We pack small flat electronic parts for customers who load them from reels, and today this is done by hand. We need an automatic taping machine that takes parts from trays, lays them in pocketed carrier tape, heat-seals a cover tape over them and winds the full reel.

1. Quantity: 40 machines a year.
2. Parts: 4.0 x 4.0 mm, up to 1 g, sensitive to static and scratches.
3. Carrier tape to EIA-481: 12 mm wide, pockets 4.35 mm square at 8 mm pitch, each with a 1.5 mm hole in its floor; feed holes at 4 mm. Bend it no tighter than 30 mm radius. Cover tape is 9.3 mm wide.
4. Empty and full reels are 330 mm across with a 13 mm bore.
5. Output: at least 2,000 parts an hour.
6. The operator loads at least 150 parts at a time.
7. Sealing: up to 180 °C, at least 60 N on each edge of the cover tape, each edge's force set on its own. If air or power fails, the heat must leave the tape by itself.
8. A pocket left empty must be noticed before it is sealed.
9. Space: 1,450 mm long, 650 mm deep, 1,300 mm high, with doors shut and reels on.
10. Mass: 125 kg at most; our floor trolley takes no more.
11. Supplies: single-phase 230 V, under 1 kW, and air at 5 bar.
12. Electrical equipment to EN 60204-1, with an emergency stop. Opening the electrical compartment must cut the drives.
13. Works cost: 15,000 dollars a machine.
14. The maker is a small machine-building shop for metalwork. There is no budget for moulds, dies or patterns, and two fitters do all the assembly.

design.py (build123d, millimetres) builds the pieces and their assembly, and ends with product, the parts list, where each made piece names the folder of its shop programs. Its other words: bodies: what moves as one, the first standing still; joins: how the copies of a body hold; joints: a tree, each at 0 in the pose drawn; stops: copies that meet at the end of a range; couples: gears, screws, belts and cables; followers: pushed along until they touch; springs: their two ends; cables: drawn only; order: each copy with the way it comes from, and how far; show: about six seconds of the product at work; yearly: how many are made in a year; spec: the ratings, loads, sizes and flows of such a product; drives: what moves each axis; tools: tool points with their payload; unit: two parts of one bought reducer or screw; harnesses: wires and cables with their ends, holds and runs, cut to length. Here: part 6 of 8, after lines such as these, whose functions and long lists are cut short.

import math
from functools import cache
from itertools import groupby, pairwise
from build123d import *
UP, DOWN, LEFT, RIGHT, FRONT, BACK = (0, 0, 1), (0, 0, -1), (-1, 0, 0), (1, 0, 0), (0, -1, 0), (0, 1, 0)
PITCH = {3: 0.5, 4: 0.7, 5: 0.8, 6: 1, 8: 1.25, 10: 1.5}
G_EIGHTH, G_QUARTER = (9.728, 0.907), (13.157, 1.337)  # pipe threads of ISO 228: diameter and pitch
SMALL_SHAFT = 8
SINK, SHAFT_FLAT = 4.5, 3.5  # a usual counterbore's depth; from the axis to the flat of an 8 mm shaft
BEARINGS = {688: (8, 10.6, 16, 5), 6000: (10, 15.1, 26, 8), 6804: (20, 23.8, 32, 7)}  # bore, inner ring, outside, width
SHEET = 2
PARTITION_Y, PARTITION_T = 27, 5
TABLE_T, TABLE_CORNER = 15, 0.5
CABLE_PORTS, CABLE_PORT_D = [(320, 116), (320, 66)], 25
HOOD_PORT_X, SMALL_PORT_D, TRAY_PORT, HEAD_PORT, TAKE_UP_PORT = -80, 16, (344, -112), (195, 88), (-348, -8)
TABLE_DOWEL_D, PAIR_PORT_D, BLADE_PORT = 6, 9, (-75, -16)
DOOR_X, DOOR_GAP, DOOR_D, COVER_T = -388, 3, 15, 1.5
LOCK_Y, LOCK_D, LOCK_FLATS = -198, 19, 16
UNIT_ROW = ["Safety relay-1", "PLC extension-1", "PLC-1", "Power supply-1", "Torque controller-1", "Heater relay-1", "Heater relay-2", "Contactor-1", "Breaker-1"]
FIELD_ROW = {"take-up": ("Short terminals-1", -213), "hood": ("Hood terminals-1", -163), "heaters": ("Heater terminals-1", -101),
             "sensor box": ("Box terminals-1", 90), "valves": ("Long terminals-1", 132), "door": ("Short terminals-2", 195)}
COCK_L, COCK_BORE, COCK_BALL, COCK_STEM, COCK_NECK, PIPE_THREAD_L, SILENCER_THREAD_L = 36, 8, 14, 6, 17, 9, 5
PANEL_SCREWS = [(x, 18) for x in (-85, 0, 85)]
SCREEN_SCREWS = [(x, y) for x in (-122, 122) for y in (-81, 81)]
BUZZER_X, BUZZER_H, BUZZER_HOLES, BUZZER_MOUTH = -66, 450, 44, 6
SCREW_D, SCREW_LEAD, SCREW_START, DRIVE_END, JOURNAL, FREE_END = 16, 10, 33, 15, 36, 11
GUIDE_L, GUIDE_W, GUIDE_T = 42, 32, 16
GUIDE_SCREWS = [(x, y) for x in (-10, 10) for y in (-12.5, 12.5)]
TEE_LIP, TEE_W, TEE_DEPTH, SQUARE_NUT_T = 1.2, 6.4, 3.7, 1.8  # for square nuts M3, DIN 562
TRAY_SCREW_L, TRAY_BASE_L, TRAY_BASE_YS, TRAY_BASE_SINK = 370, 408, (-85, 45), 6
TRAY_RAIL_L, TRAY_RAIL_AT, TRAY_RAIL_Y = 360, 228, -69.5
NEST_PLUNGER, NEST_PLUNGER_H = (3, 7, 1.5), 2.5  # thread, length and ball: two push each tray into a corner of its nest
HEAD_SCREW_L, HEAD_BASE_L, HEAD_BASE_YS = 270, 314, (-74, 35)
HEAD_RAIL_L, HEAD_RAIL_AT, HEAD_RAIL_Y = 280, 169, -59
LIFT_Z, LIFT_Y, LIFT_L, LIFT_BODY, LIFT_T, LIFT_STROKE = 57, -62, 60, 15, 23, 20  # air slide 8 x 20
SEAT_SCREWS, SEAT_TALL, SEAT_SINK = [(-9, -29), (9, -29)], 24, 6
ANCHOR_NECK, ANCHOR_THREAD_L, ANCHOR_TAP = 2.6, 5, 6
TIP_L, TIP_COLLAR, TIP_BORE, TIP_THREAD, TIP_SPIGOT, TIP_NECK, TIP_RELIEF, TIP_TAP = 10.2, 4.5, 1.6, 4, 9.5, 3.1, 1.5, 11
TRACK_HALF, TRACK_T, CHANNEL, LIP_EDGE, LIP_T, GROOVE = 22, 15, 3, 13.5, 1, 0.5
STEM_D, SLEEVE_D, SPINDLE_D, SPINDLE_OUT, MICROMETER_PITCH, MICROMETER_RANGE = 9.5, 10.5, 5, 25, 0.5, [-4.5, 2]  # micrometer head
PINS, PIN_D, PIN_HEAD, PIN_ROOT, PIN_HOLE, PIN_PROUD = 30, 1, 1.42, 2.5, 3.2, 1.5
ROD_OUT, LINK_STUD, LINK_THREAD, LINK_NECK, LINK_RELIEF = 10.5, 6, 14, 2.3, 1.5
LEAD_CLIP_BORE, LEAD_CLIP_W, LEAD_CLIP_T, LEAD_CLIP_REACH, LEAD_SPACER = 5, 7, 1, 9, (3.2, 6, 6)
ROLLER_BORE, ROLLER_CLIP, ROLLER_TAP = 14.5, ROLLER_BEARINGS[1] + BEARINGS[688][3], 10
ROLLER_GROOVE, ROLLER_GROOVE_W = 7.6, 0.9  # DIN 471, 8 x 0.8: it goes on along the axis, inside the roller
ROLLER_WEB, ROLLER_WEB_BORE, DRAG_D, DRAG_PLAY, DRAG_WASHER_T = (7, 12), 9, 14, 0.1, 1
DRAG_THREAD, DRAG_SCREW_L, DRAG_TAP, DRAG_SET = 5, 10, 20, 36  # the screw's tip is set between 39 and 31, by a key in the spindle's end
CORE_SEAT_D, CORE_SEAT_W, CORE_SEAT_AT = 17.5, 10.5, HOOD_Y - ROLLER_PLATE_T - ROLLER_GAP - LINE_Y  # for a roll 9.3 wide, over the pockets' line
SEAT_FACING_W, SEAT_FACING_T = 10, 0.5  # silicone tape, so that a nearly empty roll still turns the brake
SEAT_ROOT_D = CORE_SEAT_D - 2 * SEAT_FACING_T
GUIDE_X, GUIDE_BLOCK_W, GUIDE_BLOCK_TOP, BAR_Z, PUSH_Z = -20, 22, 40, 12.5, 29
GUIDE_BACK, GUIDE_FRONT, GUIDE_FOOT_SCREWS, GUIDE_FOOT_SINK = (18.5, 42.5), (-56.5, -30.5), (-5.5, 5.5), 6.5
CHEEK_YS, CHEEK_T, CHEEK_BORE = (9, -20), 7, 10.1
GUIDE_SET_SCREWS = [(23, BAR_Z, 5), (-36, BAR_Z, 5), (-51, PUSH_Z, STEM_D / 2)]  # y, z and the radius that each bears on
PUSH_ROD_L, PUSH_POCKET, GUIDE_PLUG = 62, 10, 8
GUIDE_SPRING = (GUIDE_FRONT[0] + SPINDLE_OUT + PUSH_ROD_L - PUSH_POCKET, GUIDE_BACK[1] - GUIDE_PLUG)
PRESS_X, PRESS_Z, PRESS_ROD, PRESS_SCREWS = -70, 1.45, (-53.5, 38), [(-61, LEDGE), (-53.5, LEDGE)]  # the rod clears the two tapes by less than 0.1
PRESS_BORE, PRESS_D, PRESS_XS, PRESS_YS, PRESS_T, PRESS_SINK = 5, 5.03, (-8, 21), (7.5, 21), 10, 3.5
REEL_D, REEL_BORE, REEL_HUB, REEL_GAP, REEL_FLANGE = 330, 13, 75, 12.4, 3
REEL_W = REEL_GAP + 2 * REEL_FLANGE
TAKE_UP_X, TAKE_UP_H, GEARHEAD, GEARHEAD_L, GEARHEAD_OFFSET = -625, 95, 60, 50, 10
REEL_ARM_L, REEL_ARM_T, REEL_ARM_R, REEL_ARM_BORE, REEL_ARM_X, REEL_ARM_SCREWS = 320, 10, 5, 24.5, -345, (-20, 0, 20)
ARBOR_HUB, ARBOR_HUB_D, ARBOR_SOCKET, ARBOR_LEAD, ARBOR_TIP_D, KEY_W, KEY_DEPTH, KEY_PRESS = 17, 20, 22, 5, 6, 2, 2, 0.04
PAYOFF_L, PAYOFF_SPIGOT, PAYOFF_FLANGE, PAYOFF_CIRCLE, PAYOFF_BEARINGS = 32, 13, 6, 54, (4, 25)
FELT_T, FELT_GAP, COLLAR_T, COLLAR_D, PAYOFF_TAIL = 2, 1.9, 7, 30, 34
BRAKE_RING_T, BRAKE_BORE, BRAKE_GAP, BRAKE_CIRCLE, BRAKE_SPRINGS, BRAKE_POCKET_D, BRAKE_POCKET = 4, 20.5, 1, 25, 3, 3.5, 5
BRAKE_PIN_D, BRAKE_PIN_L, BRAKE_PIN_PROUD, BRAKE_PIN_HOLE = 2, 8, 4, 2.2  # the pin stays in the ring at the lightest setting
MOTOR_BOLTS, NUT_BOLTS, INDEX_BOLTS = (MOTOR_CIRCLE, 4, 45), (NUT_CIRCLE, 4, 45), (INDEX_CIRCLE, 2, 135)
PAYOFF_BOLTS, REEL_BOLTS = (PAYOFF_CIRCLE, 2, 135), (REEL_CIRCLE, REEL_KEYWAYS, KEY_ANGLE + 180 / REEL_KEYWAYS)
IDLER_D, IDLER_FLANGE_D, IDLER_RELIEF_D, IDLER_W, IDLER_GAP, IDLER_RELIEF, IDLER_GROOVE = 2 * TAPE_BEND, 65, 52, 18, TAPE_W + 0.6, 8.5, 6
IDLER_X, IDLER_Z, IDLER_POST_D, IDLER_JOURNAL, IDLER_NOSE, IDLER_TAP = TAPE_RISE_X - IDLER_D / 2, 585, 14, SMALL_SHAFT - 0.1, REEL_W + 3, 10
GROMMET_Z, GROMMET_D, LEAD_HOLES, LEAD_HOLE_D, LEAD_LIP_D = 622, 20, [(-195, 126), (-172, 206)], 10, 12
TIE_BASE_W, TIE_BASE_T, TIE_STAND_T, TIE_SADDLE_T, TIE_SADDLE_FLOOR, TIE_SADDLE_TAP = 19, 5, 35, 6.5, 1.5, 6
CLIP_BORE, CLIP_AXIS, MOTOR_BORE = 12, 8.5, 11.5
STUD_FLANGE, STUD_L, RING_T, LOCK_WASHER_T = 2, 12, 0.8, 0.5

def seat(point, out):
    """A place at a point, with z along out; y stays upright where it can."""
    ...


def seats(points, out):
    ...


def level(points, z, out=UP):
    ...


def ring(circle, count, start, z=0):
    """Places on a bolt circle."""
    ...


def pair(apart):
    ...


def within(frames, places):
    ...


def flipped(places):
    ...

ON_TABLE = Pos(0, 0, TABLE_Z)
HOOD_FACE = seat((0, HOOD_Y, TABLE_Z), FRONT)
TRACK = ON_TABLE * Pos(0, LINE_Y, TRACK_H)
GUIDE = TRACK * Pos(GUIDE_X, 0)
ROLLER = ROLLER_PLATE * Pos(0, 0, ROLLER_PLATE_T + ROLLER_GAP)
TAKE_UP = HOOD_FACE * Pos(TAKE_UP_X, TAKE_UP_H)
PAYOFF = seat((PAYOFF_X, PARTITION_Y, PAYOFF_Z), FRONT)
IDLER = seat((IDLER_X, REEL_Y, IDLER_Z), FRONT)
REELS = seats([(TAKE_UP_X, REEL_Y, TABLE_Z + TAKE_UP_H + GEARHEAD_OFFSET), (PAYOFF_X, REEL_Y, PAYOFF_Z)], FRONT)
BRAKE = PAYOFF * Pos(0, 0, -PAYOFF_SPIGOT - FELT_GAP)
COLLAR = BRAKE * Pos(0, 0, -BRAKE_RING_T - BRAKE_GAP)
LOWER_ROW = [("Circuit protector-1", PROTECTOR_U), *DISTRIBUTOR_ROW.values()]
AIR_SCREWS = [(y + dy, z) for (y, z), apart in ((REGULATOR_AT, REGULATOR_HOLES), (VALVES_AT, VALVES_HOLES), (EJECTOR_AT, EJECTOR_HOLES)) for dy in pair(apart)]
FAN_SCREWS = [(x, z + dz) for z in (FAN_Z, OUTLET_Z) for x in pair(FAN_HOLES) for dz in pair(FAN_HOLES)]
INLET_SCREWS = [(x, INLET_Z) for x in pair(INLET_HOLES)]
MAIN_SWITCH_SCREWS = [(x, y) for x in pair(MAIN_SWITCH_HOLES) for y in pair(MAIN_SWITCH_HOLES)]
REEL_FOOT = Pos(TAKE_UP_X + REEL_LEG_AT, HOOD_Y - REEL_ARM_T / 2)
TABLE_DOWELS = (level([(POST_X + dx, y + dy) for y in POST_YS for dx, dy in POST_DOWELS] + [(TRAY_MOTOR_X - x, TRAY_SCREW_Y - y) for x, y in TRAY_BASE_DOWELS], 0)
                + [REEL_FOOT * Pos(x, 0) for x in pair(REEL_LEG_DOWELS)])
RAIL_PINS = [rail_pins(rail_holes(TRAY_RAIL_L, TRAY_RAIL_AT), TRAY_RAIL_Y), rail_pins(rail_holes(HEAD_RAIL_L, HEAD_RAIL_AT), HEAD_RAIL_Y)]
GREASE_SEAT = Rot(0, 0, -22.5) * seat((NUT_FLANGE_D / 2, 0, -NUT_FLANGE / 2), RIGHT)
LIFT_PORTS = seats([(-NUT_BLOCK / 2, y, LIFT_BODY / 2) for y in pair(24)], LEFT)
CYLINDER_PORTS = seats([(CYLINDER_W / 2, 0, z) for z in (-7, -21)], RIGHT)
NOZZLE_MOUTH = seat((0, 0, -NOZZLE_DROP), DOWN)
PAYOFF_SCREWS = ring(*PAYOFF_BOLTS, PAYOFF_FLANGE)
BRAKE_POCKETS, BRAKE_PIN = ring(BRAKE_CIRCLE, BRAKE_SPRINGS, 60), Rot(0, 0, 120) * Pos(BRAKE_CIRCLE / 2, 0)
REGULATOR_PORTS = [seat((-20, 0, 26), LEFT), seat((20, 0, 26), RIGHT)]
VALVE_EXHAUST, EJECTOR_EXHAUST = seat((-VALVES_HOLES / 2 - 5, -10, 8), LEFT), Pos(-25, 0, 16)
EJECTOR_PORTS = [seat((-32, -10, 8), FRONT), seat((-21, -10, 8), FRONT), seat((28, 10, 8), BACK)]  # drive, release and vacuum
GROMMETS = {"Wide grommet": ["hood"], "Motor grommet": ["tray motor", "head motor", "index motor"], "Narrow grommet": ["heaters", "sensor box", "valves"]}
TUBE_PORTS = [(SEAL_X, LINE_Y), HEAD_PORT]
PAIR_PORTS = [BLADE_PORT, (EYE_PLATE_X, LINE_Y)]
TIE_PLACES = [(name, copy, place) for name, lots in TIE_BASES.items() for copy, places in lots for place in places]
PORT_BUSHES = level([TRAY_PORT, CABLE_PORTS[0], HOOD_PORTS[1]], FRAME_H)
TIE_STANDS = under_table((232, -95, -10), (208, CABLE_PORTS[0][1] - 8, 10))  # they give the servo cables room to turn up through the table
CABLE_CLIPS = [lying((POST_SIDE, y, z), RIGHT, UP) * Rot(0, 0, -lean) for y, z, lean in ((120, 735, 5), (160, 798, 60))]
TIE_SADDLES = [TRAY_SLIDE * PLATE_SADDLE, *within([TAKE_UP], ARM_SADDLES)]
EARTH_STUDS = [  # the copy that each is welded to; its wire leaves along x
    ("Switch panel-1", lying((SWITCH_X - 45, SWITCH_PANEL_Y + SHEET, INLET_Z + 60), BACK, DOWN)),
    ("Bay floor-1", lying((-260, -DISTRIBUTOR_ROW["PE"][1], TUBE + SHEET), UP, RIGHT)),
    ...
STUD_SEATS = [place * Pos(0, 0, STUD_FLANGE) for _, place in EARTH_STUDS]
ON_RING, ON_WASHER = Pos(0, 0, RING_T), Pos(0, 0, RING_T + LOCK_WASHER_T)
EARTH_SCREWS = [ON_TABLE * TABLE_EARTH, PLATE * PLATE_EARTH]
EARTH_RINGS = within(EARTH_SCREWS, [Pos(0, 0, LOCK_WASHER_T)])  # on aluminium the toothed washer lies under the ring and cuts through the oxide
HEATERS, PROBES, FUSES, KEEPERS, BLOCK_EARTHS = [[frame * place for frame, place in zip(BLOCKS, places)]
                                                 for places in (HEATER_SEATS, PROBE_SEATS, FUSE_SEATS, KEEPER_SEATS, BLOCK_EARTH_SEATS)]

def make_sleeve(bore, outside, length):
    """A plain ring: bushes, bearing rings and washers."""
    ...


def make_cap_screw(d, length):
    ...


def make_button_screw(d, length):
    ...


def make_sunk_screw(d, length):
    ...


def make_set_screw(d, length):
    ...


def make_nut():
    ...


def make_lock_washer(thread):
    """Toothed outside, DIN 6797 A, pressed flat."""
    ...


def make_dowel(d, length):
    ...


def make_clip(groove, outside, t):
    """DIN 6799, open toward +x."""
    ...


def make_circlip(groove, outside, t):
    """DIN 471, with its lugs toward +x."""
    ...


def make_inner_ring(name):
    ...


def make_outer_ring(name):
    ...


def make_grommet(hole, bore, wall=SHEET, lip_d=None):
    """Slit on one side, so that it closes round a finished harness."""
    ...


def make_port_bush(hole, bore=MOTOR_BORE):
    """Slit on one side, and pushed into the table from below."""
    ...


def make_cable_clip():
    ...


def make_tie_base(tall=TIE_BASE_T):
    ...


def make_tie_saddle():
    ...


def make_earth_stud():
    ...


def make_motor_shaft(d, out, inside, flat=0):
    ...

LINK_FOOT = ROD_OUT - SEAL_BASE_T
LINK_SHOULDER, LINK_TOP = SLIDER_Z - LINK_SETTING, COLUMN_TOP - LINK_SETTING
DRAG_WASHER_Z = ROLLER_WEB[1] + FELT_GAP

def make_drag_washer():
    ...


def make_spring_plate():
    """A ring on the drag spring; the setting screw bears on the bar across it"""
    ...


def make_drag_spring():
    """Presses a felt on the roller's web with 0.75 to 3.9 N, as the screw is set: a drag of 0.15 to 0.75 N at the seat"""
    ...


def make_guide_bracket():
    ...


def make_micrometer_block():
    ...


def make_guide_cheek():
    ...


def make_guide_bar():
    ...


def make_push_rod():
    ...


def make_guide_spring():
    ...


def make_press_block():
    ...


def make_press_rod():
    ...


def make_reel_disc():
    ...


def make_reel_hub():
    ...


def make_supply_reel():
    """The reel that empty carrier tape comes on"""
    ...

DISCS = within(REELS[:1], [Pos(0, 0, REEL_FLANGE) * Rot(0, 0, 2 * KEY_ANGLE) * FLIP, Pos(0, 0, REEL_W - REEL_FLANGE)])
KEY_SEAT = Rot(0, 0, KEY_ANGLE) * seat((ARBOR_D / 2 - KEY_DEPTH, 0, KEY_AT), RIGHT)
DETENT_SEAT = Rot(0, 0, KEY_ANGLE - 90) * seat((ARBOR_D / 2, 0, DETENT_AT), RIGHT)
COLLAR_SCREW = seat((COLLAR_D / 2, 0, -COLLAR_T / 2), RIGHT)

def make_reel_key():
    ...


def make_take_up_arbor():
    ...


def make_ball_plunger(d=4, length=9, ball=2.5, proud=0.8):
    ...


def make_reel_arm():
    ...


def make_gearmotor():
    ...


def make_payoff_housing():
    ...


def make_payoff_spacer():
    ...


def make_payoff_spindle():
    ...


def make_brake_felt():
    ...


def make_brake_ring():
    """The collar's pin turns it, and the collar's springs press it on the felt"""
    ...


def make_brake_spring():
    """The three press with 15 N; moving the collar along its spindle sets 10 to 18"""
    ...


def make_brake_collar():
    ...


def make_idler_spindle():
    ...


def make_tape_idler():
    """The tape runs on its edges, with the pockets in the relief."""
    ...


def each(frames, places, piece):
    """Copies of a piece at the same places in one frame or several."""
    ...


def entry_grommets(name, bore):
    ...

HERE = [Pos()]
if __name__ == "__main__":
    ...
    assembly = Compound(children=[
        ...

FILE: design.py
        ROLLER * Pos(0, 0, CORE_SEAT_AT - SEAT_FACING_W / 2) * make_sleeve(SEAT_ROOT_D, CORE_SEAT_D, SEAT_FACING_W),  # Seat facing-1
        ROLLER * Pos(0, 0, DRAG_WASHER_Z - FELT_T) * make_sleeve(SMALL_SHAFT + 2 * DRAG_PLAY, DRAG_D, FELT_T),  # Drag felt-1
        ROLLER * Pos(0, 0, DRAG_WASHER_Z) * make_drag_washer(),  # Drag washer-1
        ROLLER * Pos(0, 0, DRAG_WASHER_Z + DRAG_WASHER_T) * make_drag_spring(),  # Drag spring-1
        ROLLER * Pos(0, 0, DRAG_SET) * make_spring_plate(),  # Spring plate-1
        ROLLER * Pos(0, 0, DRAG_SET + DRAG_SCREW_L) * make_set_screw(DRAG_THREAD, DRAG_SCREW_L),  # Drag screw-1
        ROLLER * Pos(0, 0, ROLLER_CLIP) * make_circlip(ROLLER_GROOVE, 10.6, 0.8),  # Roller clip-1
        GUIDE * make_guide_bracket(),  # Guide bracket-1
        *each(GUIDE, seats([(x, GUIDE_BACK[1] - GUIDE_FOOT_SINK, -TRACK_T / 2) for x in GUIDE_FOOT_SCREWS], BACK), make_cap_screw(4, 20)),  # Guide bracket screw
        GUIDE * seat((0, GUIDE_FRONT[0], BAR_Z), BACK) * make_guide_bar(),  # Guide bar-1
        GUIDE * make_micrometer_block(),  # Micrometer block-1
        *each(GUIDE, seats([(r + 6, y, z) for y, z, r in GUIDE_SET_SCREWS], RIGHT), make_set_screw(4, 6)),  # Guide set screw
        GUIDE * seat((0, GUIDE_FRONT[0] + SPINDLE_OUT, PUSH_Z), BACK) * make_push_rod(),  # Push rod-1
        *each(GUIDE, [Pos(0, y) for y in CHEEK_YS], make_guide_cheek()),  # Guide cheek
        *each(GUIDE, seats([(9.98, y, PUSH_Z) for y in CHEEK_YS], RIGHT), make_set_screw(3, 6)),  # Cheek set screw
        GUIDE * seat((0, GUIDE_SPRING[0], PUSH_Z), BACK) * make_guide_spring(),  # Guide spring-1
        GUIDE * seat((0, GUIDE_BACK[1], PUSH_Z), BACK) * make_set_screw(10, GUIDE_PLUG),  # Spring plug-1
        TRACK * Pos(PRESS_X, 0) * make_press_block(),  # Press block-1
        TRACK * seat((PRESS_X, 0, PRESS_Z), BACK) * make_press_rod(),  # Press rod-1
        *each(TRACK, level(PRESS_SCREWS, PRESS_T - PRESS_SINK), make_cap_screw(3, 12)),  # Press block screw

        TAKE_UP * make_reel_arm(),  # Reel arm-1
        *each(HOOD_FACE, level([(REEL_ARM_X, TAKE_UP_H + y) for y in REEL_ARM_SCREWS], -SHEET, DOWN), make_cap_screw(5, 12)),  # Reel arm screw
        ON_TABLE * REEL_FOOT * seat((0, 0, -TABLE_T), DOWN) * make_cap_screw(5, 25),  # Reel leg screw-1
        TAKE_UP * make_gearmotor(),  # Gearmotor-1
        TAKE_UP * Pos(0, GEARHEAD_OFFSET) * make_motor_shaft(8, 32, 30, 25),  # Gearmotor shaft-1
        *each(TAKE_UP, flipped(ring(*MOTOR_BOLTS, SINK - GEARHEAD_L)), make_cap_screw(4, 55)),  # Gearmotor screw
        REELS[0] * make_take_up_arbor(),  # Take-up arbor-1
        REELS[0] * seat((SHAFT_FLAT + 6, 0, -ARBOR_HUB / 2), RIGHT) * make_set_screw(4, 6),  # Arbor set screw-1
        PAYOFF * make_payoff_housing(),  # Payoff housing-1
        *each(PAYOFF, PAYOFF_SCREWS, make_cap_screw(5, 12)),  # Payoff screw
        *each(PAYOFF, [Pos(0, 0, z) for z in PAYOFF_BEARINGS], make_outer_ring(6804)),  # Payoff bearing outer
        *each(PAYOFF, [Pos(0, 0, z) for z in PAYOFF_BEARINGS], make_inner_ring(6804)),  # Payoff bearing inner
        PAYOFF * Pos(0, 0, PAYOFF_BEARINGS[0] + BEARINGS[6804][3]) * make_payoff_spacer(),  # Payoff spacer-1
        REELS[1] * make_payoff_spindle(),  # Payoff spindle-1
        BRAKE * Pos(0, 0, FELT_GAP - FELT_T) * make_brake_felt(),  # Brake felt-1
        BRAKE * make_brake_ring(),  # Brake ring-1
        *each(COLLAR * Pos(0, 0, -BRAKE_POCKET), BRAKE_POCKETS, make_brake_spring()),  # Brake spring
        COLLAR * BRAKE_PIN * Pos(0, 0, BRAKE_PIN_PROUD - BRAKE_PIN_L) * make_dowel(BRAKE_PIN_D, BRAKE_PIN_L),  # Brake pin-1
        COLLAR * make_brake_collar(),  # Brake collar-1
        COLLAR * COLLAR_SCREW * make_set_screw(4, 5),  # Collar set screw-1
        *each(REELS, [KEY_SEAT], make_reel_key()),  # Reel key
        *each(REELS, [DETENT_SEAT * Pos(0, 0, -0.2)], make_ball_plunger()),  # Ball plunger
        REELS[0] * make_reel_hub(),  # Reel hub-1
        *each(DISCS, HERE, make_reel_disc()),  # Reel disc
        *each(DISCS, ring(*REEL_BOLTS, REEL_FLANGE), make_sunk_screw(3, 8)),  # Reel screw
        REELS[1] * make_supply_reel(),  # Supply reel-1
        IDLER * make_idler_spindle(),  # Idler spindle-1
        seat((IDLER_X, PARTITION_Y + PARTITION_T, IDLER_Z), BACK) * make_cap_screw(5, 12),  # Idler screw-1
        IDLER * Pos(0, 0, REEL_W / 2) * make_tape_idler(),  # Tape idler-1
        IDLER * Pos(0, 0, REEL_W) * make_clip(IDLER_GROOVE, 12, 0.7),  # Idler clip-1

        *entry_grommets("Wide grommet", 15),  # Wide grommet
        *entry_grommets("Motor grommet", MOTOR_BORE),  # Motor grommet
        *entry_grommets("Narrow grommet", 7),  # Narrow grommet
        *each(HOOD_FACE, level(LEAD_HOLES, 0), make_grommet(LEAD_HOLE_D, LEAD_CLIP_BORE, lip_d=LEAD_LIP_D)),  # Lead grommet
        *each(ON_TABLE, level(TUBE_PORTS, 0), make_grommet(SMALL_PORT_D, 8.5, TABLE_T)),  # Tube grommet
        *each(ON_TABLE, level(PAIR_PORTS, 0), make_grommet(PAIR_PORT_D, 5.4, TABLE_T)),  # Sensor grommet
        ON_TABLE * Pos(*TAKE_UP_PORT) * make_grommet(PAIR_PORT_D, 6, TABLE_T),  # Take-up grommet-1
        PORT_BUSHES[0] * make_port_bush(SMALL_PORT_D),  # Tray grommet-1
        PORT_BUSHES[1] * make_port_bush(CABLE_PORT_D),  # Head grommet-1
        PORT_BUSHES[2] * make_port_bush(CABLE_PORT_D, 7),  # Heater grommet-1
        *[place * make_tie_base() for _, _, place in TIE_PLACES],  # Tie base
        *each(TIE_STANDS, HERE, make_tie_base(TIE_STAND_T)),  # Tie stand
        *each(CABLE_CLIPS, HERE, make_cable_clip()),  # Cable clip
        *each(TIE_SADDLES, HERE, make_tie_saddle()),  # Tie saddle
        *each(TIE_SADDLES, [Pos(0, 0, TIE_SADDLE_FLOOR)], make_button_screw(3, 6)),  # Tie saddle screw
        *[place * make_earth_stud() for _, place in EARTH_STUDS],  # Earth stud
        *each(within(STUD_SEATS, [ON_RING]) + EARTH_SCREWS, HERE, make_lock_washer(4)),  # Earth lock washer
        *each(STUD_SEATS, [ON_WASHER], make_nut()),  # Earth nut
        EARTH_RINGS[0] * ON_RING * make_cap_screw(4, 10),  # Table earth screw-1
        EARTH_RINGS[1] * ON_RING * make_cap_screw(4, 8),  # Plate earth screw-1
        *each(BLOCK_EARTHS, [ON_RING], make_lock_washer(3)),  # Block lock washer
        *each(BLOCK_EARTHS, [ON_WASHER], make_button_screw(3, 6)),  # Block earth screw
    ])


# ---------------------------------------------------------------- Pieces

def made(material, finish, *names, **more):
    return {name: {"folder": name.lower().replace(" ", "_").replace("-", "_"), "material": material, "finish": finish, **more} for name in names}


def standard(code, *names):
    return {name: {"bought": code, **({"finish": "stainless steel"} if code.startswith(("ISO4762", "ISO7380", "ISO10642")) else {})} for name in names}


def unit(title, material, finish, grams, **more):
    return {"bought": title, "material": material, "finish": finish, "grams": grams, **more}


def at(place, x=0, y=0, z=0):
    return [round(value, 3) for value in (place * Pos(x, y, z)).position]


def way(place, axis=UP):
    return [round(value, 3) for value in (place * Pos(*axis)).position - place.position]


def threads(places, d, depth, male=False, pitch=None):
    return [{"male": male, "d": d, "pitch": pitch or PITCH[d], "from": at(place), "to": at(place, z=-depth)} for place in places]


def pipe_threads(places, size, depth, male=False):
    return threads(places, size[0], depth, male, size[1])


def slide_units(name, screw_length, rail_length):
    screw, rail = f"ball screw 16 x 10, {screw_length} long, with flanged nut", f"miniature profile rail 15, {rail_length} long"
    return {f"{name} ball screw": unit(screw, HARD, "steel", round(1.4 * screw_length), threads=threads([Pos(0, 0, 14 - JOURNAL)], 12, 14, True, 1)),
            f"{name} ball nut": unit(screw, HARD, "steel", 210, threads=threads([GREASE_SEAT], 6, 4.5)),
            f"{name} rail": unit(rail, HARD, "steel", round(1.06 * rail_length)),
            f"{name} guide block": unit(rail, HARD, "steel", 59, threads=threads(level(GUIDE_SCREWS, GUIDE_T), 3, 4.5))}


def button(name, title):
    return {name: unit(title, "PA6", "grey plastic", 8, threads=threads([Pos()], 16, 20, True, 1)),
            f"{name} contacts": unit(title, "PA6", "light grey plastic", 20, threads=threads([Pos()], 16, 15, pitch=1))}


ALU, STEEL, SHEET_STEEL, STAINLESS, HARD = "aluminium 6061-T6", "mild steel S235", "steel DC01", "stainless steel 304", "bearing steel 100Cr6"
ACETAL = "acetal (POM)"  # the antistatic grade
PAINT, ANODISED, GREY = "light grey paint", "aluminium", "light grey plastic"
SLIDE_MOTOR, INDEX_MOTOR = "AC servo motor 200 W 0.64 N m, flange 60", "AC servo motor 100 W 0.32 N m, flange 40"
GEARMOTOR, AIR_SLIDE, CYLINDER = "torque gear motor 230 V 6 W 18:1, frame 60", "air cylinder with slide table, 8 x 20", "compact air cylinder 16 x 5"
EMERGENCY_STOP, START_BUTTON = "emergency stop button 16 mm, 2 NC, 24 V", "push button 16 mm, 1 NO, 24 V"
CAM_LOCK, ISOLATOR, MICROMETER, BALL_VALVE = "cam lock 19", "main switch 2 pole 230 V 16 A", "micrometer head 0 to 6.5, stem 9.5", "venting ball valve G1/4"
WELD_HINGE, FIXED_SUPPORT, TOUCH_PANEL = "weld-on hinge 10 x 40", "fixed screw support EK12", "touch panel 10 inch 24 V 10 W, rear mounted"

PIECES = {
    **made(STEEL, PAINT, "Leg", "Long beam", "Short beam", "Leg plug", "Beam boss", "Partition", "Door stop", "Plate boss"),
    **made(SHEET_STEEL, PAINT, "Bay wall", "Bay back", "Bay floor", "Switch panel", "Door", "Hood", "Hood top", "Hood foot"),
    **made(ALU, ANODISED, "Table", "Button panel", "Tray base", "Tray motor plate", "Post", "Head base", "Head motor plate", "Support pad",
           "Tray sensor strip", "Head sensor strip", "Tray saddle", "Tray pillar", "Tray deck", "Tray nest", "Cover stay", "Head carriage",
           "Arm seat", "Nozzle arm", "Track post", "Index bracket", "Wheel guard", "Sealer base", "Sealer top", "Sealer slider", "Roller plate",
           "Cover tape roller", "Guide bracket", "Micrometer block", "Guide cheek", "Reel arm", "Reel hub", "Payoff housing", "Payoff spacer"),
    **made("aluminium 5052-H32", "aluminium", "Mounting plate", "Reel disc"),
    **made(STAINLESS, "stainless steel", "Tray cover", "Head cover", "Sensor flag", "Entry lip", "Middle lip", "Exit lip", "Wheel lip",
           "Wheel cover", "Pin wheel", "Roller spindle", "Drag washer", "Spring plate", "Guide bar", "Push rod", "Press block",
           "Take-up arbor", "Payoff spindle", "Brake collar", "Brake ring", "Reel key", "Idler spindle", "Tape sensor plate"),
    **made(STAINLESS, "stainless steel", "Link rod", threads=threads([Pos(0, 0, LINK_FOOT)], 3, LINK_STUD, True) + threads([Pos(0, 0, LINK_TOP)], 4, LINK_THREAD, True)),
    **made(STAINLESS, "stainless steel", "Nozzle stem", threads=threads([NOZZLE_MOUTH], TIP_THREAD, TIP_TAP)),
    **made("stainless steel 420", "stainless steel", "Back entry rail", "Front entry rail", "Back seal rail", "Front seal rail", "Sprocket pin", "Press rod", "Edge shoe"),
    **made(HARD, "steel", "Sealer column"),
    **made("tool steel D2", "steel", "Sealing blade"),
    **made("brass C360", "nickel", "Heater block"),
    **made("PEEK", "grey plastic", "Insulator"),  # it lies on a block at up to 200 C
    **made(ACETAL, "grey plastic", "Tray", "Tape idler"),
    **made(ACETAL, "grey plastic", "Nozzle tip", threads=threads([Pos(0, 0, TIP_SPIGOT)], TIP_THREAD, TIP_SPIGOT - TIP_RELIEF, True)),

    **standard("ISO4762 M3x6", "Tape sensor plate screw"),
    **standard("ISO4762 M3x8", "Head strip screw", "Column top screw"),
    **standard("ISO4762 M3x10", "Lap screw"),
    **standard("ISO4762 M3x12", "Door switch screw", "Tray rail screw", "Head rail screw", "Saddle screw", "Arm seat screw", "Press block screw",
               "Tape sensor screw", "Lead clip screw"),
    **standard("ISO4762 M3x16", "Tray strip screw", "Air slide screw", "Track screw", "Blade screw"),
    **standard("ISO4762 M3x25", "Wheel guard screw"),
    **standard("ISO4762 M3x30", "Carriage screw", "Sealer base screw"),
    **standard("ISO4762 M3x35", "Cylinder screw"),
    **standard("ISO4762 M4x8", "Drive screw", "Regulator screw", "Seal regulator screw", "Plate earth screw"),
    **standard("ISO4762 M4x10", "Fan screw", "Deck screw", "Roller plate screw", "Roller spindle screw", "Table earth screw"),
    **standard("ISO4762 M4x12", "Motor plate screw", "Nest screw", "Stay screw", "Heater block screw"),
    **standard("ISO4762 M4x16", "Nozzle arm screw", "Index motor screw", "Insulator screw"),
    **standard("ISO4762 M4x20", "Valve screw", "Guide bracket screw", "Sensor box screw"),
    **standard("ISO4762 M4x35", "Slide motor screw"),
    **standard("ISO4762 M4x55", "Pillar screw", "Gearmotor screw"),
    **standard("ISO4762 M5x12", "Hood screw", "Reel arm screw", "Payoff screw", "Idler screw"),
    **standard("ISO4762 M5x16", "Nut flange screw"),
    **standard("ISO4762 M5x25", "Reel leg screw"),
    **standard("ISO4762 M6x12", "Plate screw"),
    **standard("ISO4762 M6x16", "Tray base screw"),
    **standard("ISO4762 M6x25", "Track foot screw"),
    **standard("ISO4762 M6x35", "Head base screw"),
    **standard("ISO4762 M8x30", "Post screw"),
    **standard("ISO4762 M8x40", "Support screw"),
    **standard("ISO4762 M10x16", "Table screw"),
    **standard("ISO7380 M3x6", "Sensor screw", "Flag screw", "Lip screw", "Tie saddle screw", "Block earth screw", "Keeper screw"),
    **standard("ISO7380 M3x8", "Inlet screw", "Buzzer screw", "Tray cover screw", "Head cover screw", "Wheel cover screw"),
    **standard("ISO7380 M4x6", "DIN rail screw", "Duct screw"),
    **standard("ISO7380 M4x8", "Touch panel screw"),
    **standard("ISO7380 M4x10", "Panel screw"),
    **standard("ISO7380 M4x16", "Main switch screw"),
    **standard("ISO10642 M3x8", "Reel screw"),
    **standard("ISO4026 M3x3", "Gauge set screw", "Heater set screw"),
    **standard("ISO4026 M3x6", "Cheek set screw"),
    **standard("ISO4026 M4x4", "Wheel set screw"),
    **standard("ISO4026 M4x5", "Collar set screw"),
    **standard("ISO4026 M4x6", "Guide set screw", "Arbor set screw"),
    **standard("ISO4026 M10x8", "Spring plug"),
    **standard("ISO4032 M4", "Link nut", "Earth nut"),
    **standard("CLINCH M3", "Inlet nut"),
    **standard("CLINCH M4", "Wall nut", "Fan nut", "Panel nut"),
    **standard("ISO7089 M3", "Keeper washer"),
    **standard("ISO7089 M4", "Heater block washer"),
    **standard("ISO2338 2x6", "Nozzle pin"),
    **standard("ISO2338 2x8", "Brake pin"),
    **standard("ISO2338 2x10", "Nest pin"),
    **standard("ISO2338 3x8", "Rail pin"),
    **standard("ISO2338 3x12", "Lap dowel"),
    **standard("ISO2338 4x16", "Motor plate dowel"),
    **standard("ISO2338 6x16", "Table dowel"),
    **standard("DIN6799 4", "Nozzle clip"),
    **standard("DIN6799 6", "Idler clip"),
    **standard("BEARING 688", "Roller bearing inner", "Roller bearing outer"),
    **standard("BEARING 6000", "Free bearing inner", "Free bearing outer"),
    **standard("BEARING 6804", "Payoff bearing inner", "Payoff bearing outer"),

    "Hinge pin": unit(WELD_HINGE, STEEL, PAINT, 16),
    "Hinge socket": unit(WELD_HINGE, STEEL, PAINT, 10),
    "Lock barrel": unit(CAM_LOCK, "zinc", "chrome", 27, threads=threads([Pos()], LOCK_D, DOOR_D, True, 1)),
    "Lock nut": unit(CAM_LOCK, STEEL, "zinc steel", 3, threads=threads([Pos()], LOCK_D, 3, pitch=1)),
    "Lock plug": unit(CAM_LOCK, "zinc", "chrome", 20),
    "Lock cam": unit(CAM_LOCK, STEEL, "zinc steel", 12),
    "Door seal": unit("self-adhesive EPDM foam strip 9 x 6, 2.1 m", "foam", "black rubber", 15),
    "Door switch": unit("inductive safety door switch 24 V", "PBT-GF30", "grey plastic", 20),
    "Slide drive": unit("servo drive 230 V 200 W with safe torque off", "PC", GREY, 800),
    "Index drive": unit("servo drive 230 V 100 W with safe torque off", "PC", GREY, 800),
    "Heater relay": unit("solid state relay 230 V 5 A for the rail", "PBT-GF30", GREY, 70),
    "DIN rail": unit("top-hat rail 35 x 7.5, 400 long", STEEL, "zinc steel", 145),
    "Terminal rail": unit("top-hat rail 35 x 7.5, 140 long", STEEL, "zinc steel", 51),
    "Duct": unit("slotted wiring duct 30 x 80, 400 long", "PVC", "grey plastic", 100),
    "Duct lid": unit("lid for wiring duct 30, 400 long", "PVC", "grey plastic", 28),
    "Side duct": unit("slotted wiring duct 30 x 80, 230 long", "PVC", "grey plastic", 56),
    "Side duct lid": unit("lid for wiring duct 30, 230 long", "PVC", "grey plastic", 16),
    "Breaker": unit("circuit breaker 2 pole C6 230 V with residual current trip 30 mA", "PA6", GREY, 230),
    "Contactor": unit("contactor 9 A, three poles and a mirror contact, coil 24 V", "PA6", GREY, 230),
    "Safety relay": unit("safety relay 24 V, two channels, five safe outputs, monitored reset", "PA6", GREY, 180),
    "Power supply": unit("rail power supply 230 V to 24 V 5 A", ALU, "aluminium", 432),
    "Circuit protector": unit("electronic circuit breaker 24 V, three channels of 2 A", "PA6", GREY, 65),
    "PLC": unit("PLC 24 V, 18 inputs, 8 outputs, 3 ports for pulse axes", "PC", GREY, 415),
    "PLC extension": unit("PLC extension 24 V, 12 outputs in two groups", "PC", GREY, 190),
    "Torque controller": unit("torque motor controller 230 V with capacitor", "PC", GREY, 170),
    "Hood terminals": unit("rail terminal strip 1.5 mm2, 24 poles, with jumpers", "PA6", "grey plastic", 96),
    "Box terminals": unit("rail terminal strip 1.5 mm2, 14 poles", "PA6", "grey plastic", 56),
    "Heater terminals": unit("rail terminal strip 1.5 mm2, 11 poles, with jumpers", "PA6", "grey plastic", 44),
    "Long terminals": unit("rail terminal strip 1.5 mm2, 9 poles, with jumpers", "PA6", "grey plastic", 36),
    "Short terminals": unit("rail terminal strip 1.5 mm2, 4 poles", "PA6", "grey plastic", 16),
    "Mains distributor": unit("rail terminal strip 1.5 mm2, 8 poles, all bridged", "PA6", "grey plastic", 32),
    "Supply distributor": unit("rail terminal strip 1.5 mm2, 16 poles, all bridged", "PA6", "grey plastic", 64),
    "Filter fan": unit("filter fan 230 V 11 W, cut-out 92", "ABS", GREY, 400),
    "Outlet filter": unit("outlet filter, cut-out 92", "ABS", GREY, 110),
    "Mains inlet": unit("IEC C14 inlet 230 V 10 A", "PA6", "black plastic", 12),
    "Inlet boot": unit("insulating boot 30 x 22 x 52", "rubber", "black rubber", 9),
    "Main switch": unit(ISOLATOR, "PA6", "grey plastic", 70, threads=threads(level(MAIN_SWITCH_SCREWS, 0), 4, 12)),
    "Main switch plate": unit(ISOLATOR, "PA6", GREY, 12),
    "Main switch knob": unit(ISOLATOR, "PA6", "dark grey plastic", 10),
    "Filter regulator": unit("air filter regulator with gauge, 0.5 to 8.5 bar, G1/4 to tube 6", "aluminium A380", "aluminium", 380,
                             threads=pipe_threads(REGULATOR_PORTS[:1], G_QUARTER, PIPE_THREAD_L + 1)),
    "Air cock": unit(BALL_VALVE, "brass C360", "nickel", 75,
                     threads=pipe_threads([Pos()], G_QUARTER, PIPE_THREAD_L, True) + pipe_threads([Pos(0, 0, COCK_L)], G_QUARTER, PIPE_THREAD_L + 1)),
    "Air cock handle": unit(BALL_VALVE, "brass C360", "dark grey plastic", 14),
    "Air plug": unit("air coupling plug 7.2, G1/4", "brass C360", "nickel", 24, threads=pipe_threads([Pos()], G_QUARTER, PIPE_THREAD_L, True)),
    "Valve block": unit("manifold with five solenoid valves 24 V 1 W", ALU, "aluminium", 390, threads=pipe_threads([VALVE_EXHAUST], G_EIGHTH, SILENCER_THREAD_L + 0.5)),
    "Ejector": unit("vacuum ejector with filter and vacuum switch 24 V", "PBT-GF30", GREY, 70,
                    threads=pipe_threads([EJECTOR_EXHAUST], G_EIGHTH, SILENCER_THREAD_L + 0.5) + threads(EJECTOR_PORTS[1:2], 5, 5)),
    "Release throttle": unit("push-in elbow with needle throttle M5, tube 4, 0 to 20 l/min", "brass C360", "nickel", 8, threads=threads([Pos()], 5, 4, True)),
    "Seal regulator": unit("miniature air regulator with gauge and return check, 1 to 7 bar, tube 4", "PBT-GF30", GREY, 48),
    "Silencer": unit("exhaust silencer G1/8", "sintered bronze", "bronze", 9, threads=pipe_threads([Pos()], G_EIGHTH, SILENCER_THREAD_L, True)),
    "Sensor box": unit("passive distribution box 24 V, twelve M8 sockets, with its cable", "PBT-GF30", "dark grey plastic", 125),

    **button("Emergency stop", EMERGENCY_STOP),
    **button("Start button", START_BUTTON),
    "Emergency stop cap": unit(EMERGENCY_STOP, "PA6", "red plastic", 5),
    "Start button cap": unit(START_BUTTON, "PA6", GREY, 2),
    "Touch panel": unit(TOUCH_PANEL, "PC", GREY, 1300, threads=threads(level(SCREEN_SCREWS, 0), 4, 8)),
    "Touch glass": unit(TOUCH_PANEL, "soda-lime glass", "dark grey plastic", 145),
    "Temperature controller": unit("temperature controller 48 x 48, 24 V 3 W, type K", "PC", "grey plastic", 110),
    "Controller clamp": unit("panel clip for a 48 x 48 controller", "PC", GREY, 6),
    "Buzzer": unit("buzzer 24 V", "ABS", GREY, 35, threads=threads([Pos(0, y) for y in pair(BUZZER_HOLES)], 3, 8)),

    "Slide motor": unit(SLIDE_MOTOR, ALU, "aluminium", 826),
    "Slide motor shaft": unit(SLIDE_MOTOR, "steel C45", "steel", 74),
    "Coupling": unit("disc coupling 30 x 32, clamp hubs 11 and 10", ALU, "aluminium", 52),
    "Fixed support": unit(FIXED_SUPPORT, "steel C45", "steel", 345),
    "Fixed bearings": unit(FIXED_SUPPORT, HARD, "steel", 55),
    "Bearing nut": unit("bearing lock nut M12x1", "steel C45", "steel", 15, threads=threads([Pos()], 12, 8, pitch=1)),
    "Free support": unit("free screw support EF12", "steel C45", "steel", 270),
    "Support washer": unit("small washer ISO 7092, M8", STAINLESS, "stainless steel", 1.5),
    "Circlip": unit("external circlip DIN 471, 10 x 1", "spring steel", "blackened steel", 0.4),
    "Buffer": unit("polyurethane buffer ring 20 x 35 x 4, 90 Shore A", "TPU", "black rubber", 3),
    "Long buffer": unit("polyurethane buffer ring 20 x 35 x 25, 90 Shore A", "TPU", "black rubber", 19),

    **slide_units("Tray", TRAY_SCREW_L, TRAY_RAIL_L),
    **slide_units("Head", HEAD_SCREW_L, HEAD_RAIL_L),
    "Grease nipple": unit("grease nipple M6, DIN 3405 A", STEEL, "zinc steel", 1.5, threads=threads([Pos()], 6, 4, True)),
    "Slot sensor": unit("slot photo sensor 24 V, gap 5, with its lead", "PBT-GF30", "dark grey plastic", 3),
    "Sensor nut": unit("square nut M3, DIN 562", STAINLESS, "stainless steel", 0.3, threads=threads([Pos()], 3, SQUARE_NUT_T)),
    "Cylinder switch": unit("magnetic cylinder sensor 24 V for a round slot of 4, with clamp screw and lead", "PBT-GF30", "dark grey plastic", 1),
    "Upper anchor": unit("anchor pin M3 with groove, 21.5 long", STAINLESS, "stainless steel", 2, threads=threads([Pos()], 3, ANCHOR_THREAD_L, True)),
    "Lower anchor": unit("anchor pin M3 with groove, 6.5 long", STAINLESS, "stainless steel", 0.8, threads=threads([Pos()], 3, ANCHOR_THREAD_L, True)),
    "Lift spring": unit("extension spring 0.6 x 5, free length 40, 52 turns", "spring steel", "steel", 1.9),
    "Air slide": unit(AIR_SLIDE, ALU, "aluminium", 110, threads=threads(LIFT_PORTS, 5, 5)),
    "Air slide table": unit(AIR_SLIDE, ALU, "aluminium", 50, threads=threads(level(SEAT_SCREWS, LIFT_T), 3, 6.5)),
    "Air fitting": unit("push-in swivel fitting with flow control M5, tube 4", "brass C360", "nickel", 10, threads=threads([Pos()], 5, 4, True)),
    "Air elbow": unit("push-in elbow with flow control M5, tube 4", "brass C360", "nickel", 8, threads=threads([Pos()], 5, 4, True)),
    "Nozzle bush": unit("sintered bush 5 x 8 x 4", "sintered bronze", "bronze", 0.8),
    "Nozzle spring": unit("compression spring 0.4 x 7, free length 16, 6 turns", "spring steel", "steel", 0.13),
    "Shoe spring": unit("compression spring 0.2 x 2.3, free length 9, 8 turns", "spring steel", "steel", 0.02),
    "Nest plunger": unit("ball plunger M3 x 7", STAINLESS, "stainless steel", 0.3, threads=threads([Pos()], *NEST_PLUNGER[:2], True)),

    "Index motor": unit(INDEX_MOTOR, ALU, "aluminium", 476),
    "Index motor shaft": unit(INDEX_MOTOR, "steel C45", "steel", 29),
    "Micrometer sleeve": unit(MICROMETER, "steel C45", "chrome", 15, threads=threads([Pos(0, 0, 22)], 5, 22, pitch=MICROMETER_PITCH)),
    "Micrometer thimble": unit(MICROMETER, "steel C45", "chrome", 23, threads=threads([Pos(0, 0, 25)], 5, 30, True, MICROMETER_PITCH)),
    "Tape sensor": unit("convergent laser sensor 24 V, class 1, spot 0.3 at 20, with its lead", "PBT-GF30", "dark grey plastic", 8),
    "Ball bush": unit("linear ball bush 8 x 15 x 45", HARD, "steel", 31),
    "Disc spring": unit("disc spring washer DIN 2093 A, 8 x 4.2 x 0.4, free height 0.6", "stainless spring steel 301", "stainless steel", 0.11),
    "Lead clip": unit("cable P-clip 5, stainless with silicone lining", STAINLESS, "stainless steel", 1),
    "Lead clip spacer": unit("spacer sleeve 3.2 x 6 x 6", STAINLESS, "stainless steel", 1),
    "Heater": unit("cartridge heater 6.5 x 50, 230 V 100 W", STAINLESS, "stainless steel", 8),
    "Thermocouple": unit("screw-in thermocouple M4, type K", STAINLESS, "stainless steel", 2, threads=threads([Pos()], 4, 8, True)),
    "Thermal fuse": unit("thermal fuse 257 C 230 V 10 A, potted in a ceramic case 6 x 18, both leads at one end", "steatite", "white plastic", 1.5),
    "Seal cylinder": unit(CYLINDER, ALU, "aluminium", 55, threads=threads(CYLINDER_PORTS, 5, 5)),
    "Seal piston": unit(CYLINDER, STAINLESS, "steel", 12, threads=threads([Pos(0, 0, ROD_OUT)], 3, 7)),
    "Blade spring": unit("compression spring 0.9 x 8, free length 54, 14 turns", "spring steel", "steel", 1.8),
    "Drag felt": unit("felt washer 8.2 x 14 x 2", "felt", "grey felt", 0.08),
    "Roller clip": unit("external circlip DIN 471, 8 x 0.8", "spring steel", "blackened steel", 0.2),
    "Drag spring": unit("compression spring 0.7 x 10, free length 25, 8 turns", "spring steel", "steel", 0.8),
    "Drag screw": unit("set screw M5 x 10 with nylon locking patch", STAINLESS, "stainless steel", 1.1, threads=threads([Pos()], DRAG_THREAD, DRAG_SCREW_L, True)),
    "Seat facing": unit("self-adhesive silicone roller tape 10 x 0.5", "silicone", "grey rubber", 0.3),
    "Guide spring": unit("compression spring 0.5 x 4.5, free length 24, 12 turns", "spring steel", "steel", 0.3),

    "Gearmotor": unit(GEARMOTOR, "aluminium A380", PAINT, 1076),
    "Gearmotor shaft": unit(GEARMOTOR, "steel C45", "steel", 24),
    "Brake felt": unit("felt washer 20.5 x 30 x 2", "felt", "grey felt", 0.3),
    "Brake spring": unit("compression spring 0.4 x 2.8, free length 9, 7 turns", "spring steel", "steel", 0.06),
    "Ball plunger": unit("ball plunger M4 x 9", STAINLESS, "stainless steel", 0.7, threads=threads([Pos()], 4, 9, True)),
    "Supply reel": unit("reel 330 for 12 mm tape", "PS", GREY, 400, prop=True),

    "Wide grommet": unit("split grommet, hole 20, bore 15", "rubber", "black rubber", 2),
    "Motor grommet": unit("split grommet, hole 20, bore 11.5", "rubber", "black rubber", 2.5),
    "Narrow grommet": unit("split grommet, hole 20, bore 7", "rubber", "black rubber", 2.8),
    "Lead grommet": unit("silicone grommet, hole 10, bore 5", "silicone", "grey rubber", 0.9),
    "Tube grommet": unit("split grommet, hole 16, bore 8.5, for a plate of 15", "rubber", "black rubber", 4),
    "Sensor grommet": unit("split grommet, hole 9, bore 5.4, for a plate of 15", "rubber", "black rubber", 1.2),
    "Take-up grommet": unit("split grommet, hole 9, bore 6, for a plate of 15", "rubber", "black rubber", 1),
    "Tray grommet": unit("split push-in grommet, hole 16, bore 11.5", "rubber", "black rubber", 1.5),
    "Head grommet": unit("split push-in grommet, hole 25, bore 11.5", "rubber", "black rubber", 5),
    "Heater grommet": unit("split push-in grommet, hole 25, bore 7", "rubber", "black rubber", 6),
    "Tie base": unit("self-adhesive cable tie base 19 x 19", "PA6", GREY, 0.9),
    "Tie stand": unit("self-adhesive cable tie stand-off 19 x 19, 35 high", "PA6", GREY, 2.9),
    "Cable clip": unit("self-adhesive cable clip 12", "PA6", GREY, 1.5),
    "Tie saddle": unit("cable tie saddle for an M3 screw", "PA6", GREY, 0.6),
    "Earth lock washer": unit("toothed lock washer DIN 6797 A, M4", "spring steel", "zinc steel", 0.1),
    "Block lock washer": unit("toothed lock washer DIN 6797 A, M3", STAINLESS, "stainless steel", 0.06),
    "Earth stud": unit("flanged earth stud M4 x 10 for welding", STEEL, "copper", 2.2, threads=threads([Pos(0, 0, STUD_L)], 4, STUD_L - STUD_FLANGE, True)),
}


# ---------------------------------------------------------------- Bodies and joins

def many(name, count, lot=0):
    """The names of count copies; lot counts whole sets before them."""
    return [f"{name}-{lot * count + k + 1}" for k in range(count)]


def one(*names, lot=0):
    return [f"{name}-{lot + 1}" for name in names]


def joined(how, first, second):
    """Joins each of the first copies to its partner, or all of them to one."""
    return [[copy, second[k * len(second) // len(first)], how] for k, copy in enumerate(first)]


def tie_bases(*copies):
    """The tie bases that stick to these copies."""
    return [f"Tie base-{k + 1}" for k, (_, copy, _) in enumerate(TIE_PLACES) if copy in copies]


def rail_pin_copies(lot):
    return many("Rail pin", sum(map(len, RAIL_PINS[:lot + 1])))[-len(RAIL_PINS[lot]):]


def screw_body(name, lot):
    return one(f"{name} ball screw") + one("Slide motor shaft", "Coupling", "Bearing nut", "Fixed bearings", "Free bearing inner", "Circlip", lot=lot)


def nut_body(name, lot):
    return one(f"{name} ball nut") + many("Nut flange screw", 4, lot) + one("Sensor flag", "Grease nipple", lot=lot) + many("Flag screw", 2, lot)


def blade_body(lot):
    return (one("Sealer slider", "Insulator", "Heater block", "Heater", "Heater set screw", "Thermocouple", "Thermal fuse", "Sealing blade", "Seal piston", "Link rod", "Link nut", lot=lot)
            + one("Block lock washer", "Block earth screw", "Keeper washer", "Keeper screw", "Lead clip", "Lead clip spacer", "Lead clip screw", lot=lot)
            + many("Ball bush", 2, lot) + many("Heater block washer", 2, lot) + many("Disc spring", 4, lot)
            + many("Insulator screw", 3, lot) + many("Heater block screw", 2, lot) + many("Blade screw", 2, lot))


BODIES = {
    "frame": one("Table"),
    "door": one("Door", "Lock barrel", "Lock nut") + many("Hinge socket", 2) + one("Earth stud", "Earth lock washer", "Earth nut", lot=4),
    "latch": one("Lock plug", "Lock cam"),
    "main switch": one("Main switch knob"),
    "air cock": one("Air cock handle"),
    "emergency stop": one("Emergency stop cap"),
    "start button": one("Start button cap"),
    "tray": (one("Tray saddle", "Tray deck", "Tray nest") + nut_body("Tray", 0) + many("Tray guide block", 2) + many("Saddle screw", 8) + many("Tray pillar", 2)
             + many("Pillar screw", 2) + many("Deck screw", 2) + many("Nest screw", 4) + many("Nest pin", 2) + many("Nest plunger", 4) + many("Tray", 2)),
    "tray screw": screw_body("Tray", 0),
    "head": (one("Head carriage", "Head guide block", "Air slide", "Upper anchor", "Lift spring") + nut_body("Head", 1) + many("Carriage screw", 4) + many("Air slide screw", 4)
             + many("Air fitting", 2) + many("Cylinder switch", 2, 1) + tie_bases("Head carriage-1")),
    "head screw": screw_body("Head", 1),
    "lift": (one("Air slide table", "Arm seat", "Lower anchor", "Nozzle arm", "Nozzle pin", "Nozzle spring") + many("Nozzle bush", 2)
             + many("Arm seat screw", 2) + many("Nozzle arm screw", 2)),
    "nozzle": one("Nozzle stem", "Nozzle tip", "Nozzle clip"),
    "edge shoe": one("Edge shoe"),
    "pin wheel": one("Pin wheel", "Index motor shaft", "Wheel set screw") + many("Sprocket pin", PINS),
    "back blade": blade_body(0),
    "front blade": blade_body(1),
    "roller": one("Cover tape roller", "Seat facing") + many("Roller bearing outer", 2),
    "guide": one("Push rod", "Guide cheek", "Cheek set screw"),
    "cheek": one("Guide cheek", "Cheek set screw", lot=1),
    "guide thimble": ["Micrometer thimble-1"],
    "track thimble": ["Micrometer thimble-2"],
    "take-up": one("Take-up arbor", "Gearmotor shaft", "Arbor set screw", "Reel key", "Ball plunger", "Reel hub") + many("Reel disc", 2) + many("Reel screw", 6),
    "payoff": (one("Payoff spindle", "Brake collar", "Brake ring", "Brake pin", "Collar set screw", "Supply reel") + many("Brake spring", BRAKE_SPRINGS)
               + one("Reel key", "Ball plunger", lot=1) + many("Payoff bearing inner", 2)),
    "idler": one("Tape idler"),
}

ENTRY_GROMMETS = {entry: f"{name}-{k + 1}" for name, entries in GROMMETS.items() for k, entry in enumerate(entries)}
TABLE_GROMMETS = many("Tube grommet", 2) + many("Sensor grommet", 2) + one("Take-up grommet")
SWITCH_PANEL_NUTS = many("Fan nut", len(FAN_SCREWS)) + many("Inlet nut", len(INLET_SCREWS))
FREE_BUFFERS = ["Long buffer-1", "Buffer-3"]

# Dowels, clinch nuts and sintered bushes are drawn at their nominal sizes, without the oversize that they are pressed in with
JOINS = [
    *[[f"Long beam-{k + 1}", f"Leg-{k % 2 + end}", "weld"] for k in range(4) for end in (1, 3)],
    *[[f"Short beam-{k + 1}", f"Leg-{2 * (k % 2) + end}", "weld"] for k in range(4) for end in (1, 2)],
    *joined("weld", many("Leg plug", 8), 2 * many("Leg", 4)),
    *joined("weld", many("Beam boss", 8), [beam for lot in (1, 0) for beam in many("Long beam", 2, lot) + many("Short beam", 2, lot)]),
    *joined("weld", many("Long beam", 4) + one("Partition", "Bay back", "Bay floor", "Switch panel") + many("Plate boss", 4), one("Bay wall")),
    *joined("weld", ["Short beam-2", "Short beam-4"], one("Partition")),
    *joined("weld", ["Leg-2", "Long beam-2", "Long beam-4"], one("Bay back")),
    *joined("weld", ["Leg-1", "Long beam-1", "Long beam-3"], one("Switch panel")),
    *joined("weld", many("Long beam", 2), one("Bay floor")),
    *joined("weld", ["Leg-1", "Leg-2", "Short beam-1", "Short beam-3"], one("Door stop")),
    ["Door seal-1", "Door stop-1", "glue"],
    *joined("weld", many("Hinge pin", 2), ["Leg-2"]),
    *joined("weld", many("Hinge socket", 2), one("Door")),
    *joined("weld", one("Hood top", "Hood foot"), one("Hood")),
    *joined("weld", many("Earth stud", len(EARTH_STUDS)), [copy for copy, _ in EARTH_STUDS]),
    *joined("press", many("Wall nut", len(AIR_SCREWS)), one("Bay wall")),
    *joined("press", SWITCH_PANEL_NUTS, one("Switch panel")),
    *joined("press", many("Panel nut", len(PANEL_SCREWS)), one("Hood")),
    *joined("snap", UNIT_ROW, ["DIN rail-1"]),
    *[[copy, "DIN rail-2", "snap"] for copy, _ in LOWER_ROW],
    *[[copy, f"Terminal rail-{1 + (u > 0)}", "snap"] for copy, u in FIELD_ROW.values()],
    *joined("snap", many("Duct lid", 2) + one("Side duct lid"), many("Duct", 2) + one("Side duct")),
    *joined("snap", list(ENTRY_GROMMETS.values()), one("Bay wall")),
    *joined("snap", many("Lead grommet", 2), one("Hood")),
    *joined("snap", TABLE_GROMMETS, one("Table")),
    *joined("press", many("Table dowel", len(TABLE_DOWELS)) + one("Tray grommet", "Head grommet", "Heater grommet"), one("Table")),
    *joined("glue", many("Tie base", len(TIE_PLACES)), [copy for _, copy, _ in TIE_PLACES]),
    *joined("clamp", many("Controller clamp", 2), many("Temperature controller", 2)),
    *joined("glue", many("Tie stand", 2), one("Table")),
    *joined("glue", many("Cable clip", 2), ["Post-2"]),
    ["Touch glass-1", "Touch panel-1", "glue"],
    *joined("press", many("Motor plate dowel", 2), one("Tray base", "Head base")),
    *joined("press", rail_pin_copies(0), one("Tray base")),
    *joined("press", rail_pin_copies(1), one("Head base")),
    *joined("clamp", many("Coupling", 2), many("Slide motor shaft", 2)),
    *joined("clamp", many("Coupling", 2), one("Tray ball screw", "Head ball screw")),
    *joined("press", many("Free bearing inner", 2), one("Tray ball screw", "Head ball screw")),
    *joined("snap", many("Circlip", 2), one("Tray ball screw", "Head ball screw")),
    *joined("glue", many("Buffer", 2) + FREE_BUFFERS, many("Fixed support", 2) + many("Free support", 2)),
    *joined("rests", many("Tray", 2), one("Tray nest")),
    *joined("press", many("Nest pin", 2), one("Tray nest")),
    *joined("press", many("Lap dowel", 2), one("Back entry rail", "Front entry rail")),
    *joined("press", many("Sealer column", 4), many("Sealer base", 2)),
    ["Brake pin-1", "Brake collar-1", "press"],
    ["Inlet boot-1", "Mains inlet-1", "press"],
    *joined("clamp", many("Cylinder switch", 4), many("Seal cylinder", 2) + 2 * one("Air slide")),
    *joined("press", many("Nozzle bush", 2) + one("Nozzle pin"), one("Nozzle arm")),
    *joined("glue", many("Sprocket pin", PINS), one("Pin wheel")),
    *joined("glue", many("Ball bush", 4), many("Sealer slider", 2)),
    *joined("press", many("Roller bearing outer", 2), one("Cover tape roller")),
    ["Roller clip-1", "Roller spindle-1", "snap"],
    ["Seat facing-1", "Cover tape roller-1", "glue"],
    ["Press rod-1", "Press block-1", "press"],
    *joined("press", many("Payoff bearing outer", 2), one("Payoff housing")),
    *joined("press", many("Reel key", 2), one("Take-up arbor", "Payoff spindle")),
    *joined("snap", one("Reel hub", "Supply reel"), many("Ball plunger", 2)),  # a ball detent
]


# ---------------------------------------------------------------- Order of assembly

def put(copies, way=None, travel=150, lot=0, **more):
    step = {"put": [copies if copies[0] == "@" else f"{copies}-{lot + 1}"] if isinstance(copies, str) else copies, **more}
    return {**step, "from": list(way), "travel": travel} if way else step


def group(name, way, travel, *steps, **more):
    return [{"group": name, "steps": list(steps)}, put("@" + name, way, travel, **more)]


def against(way):
    return tuple(-value for value in way)


def radial(angle):
    """A direction in the plane of the reels, counted from +x toward +z."""
    return (round(math.cos(math.radians(angle)), 5), 0, round(math.sin(math.radians(angle)), 5))
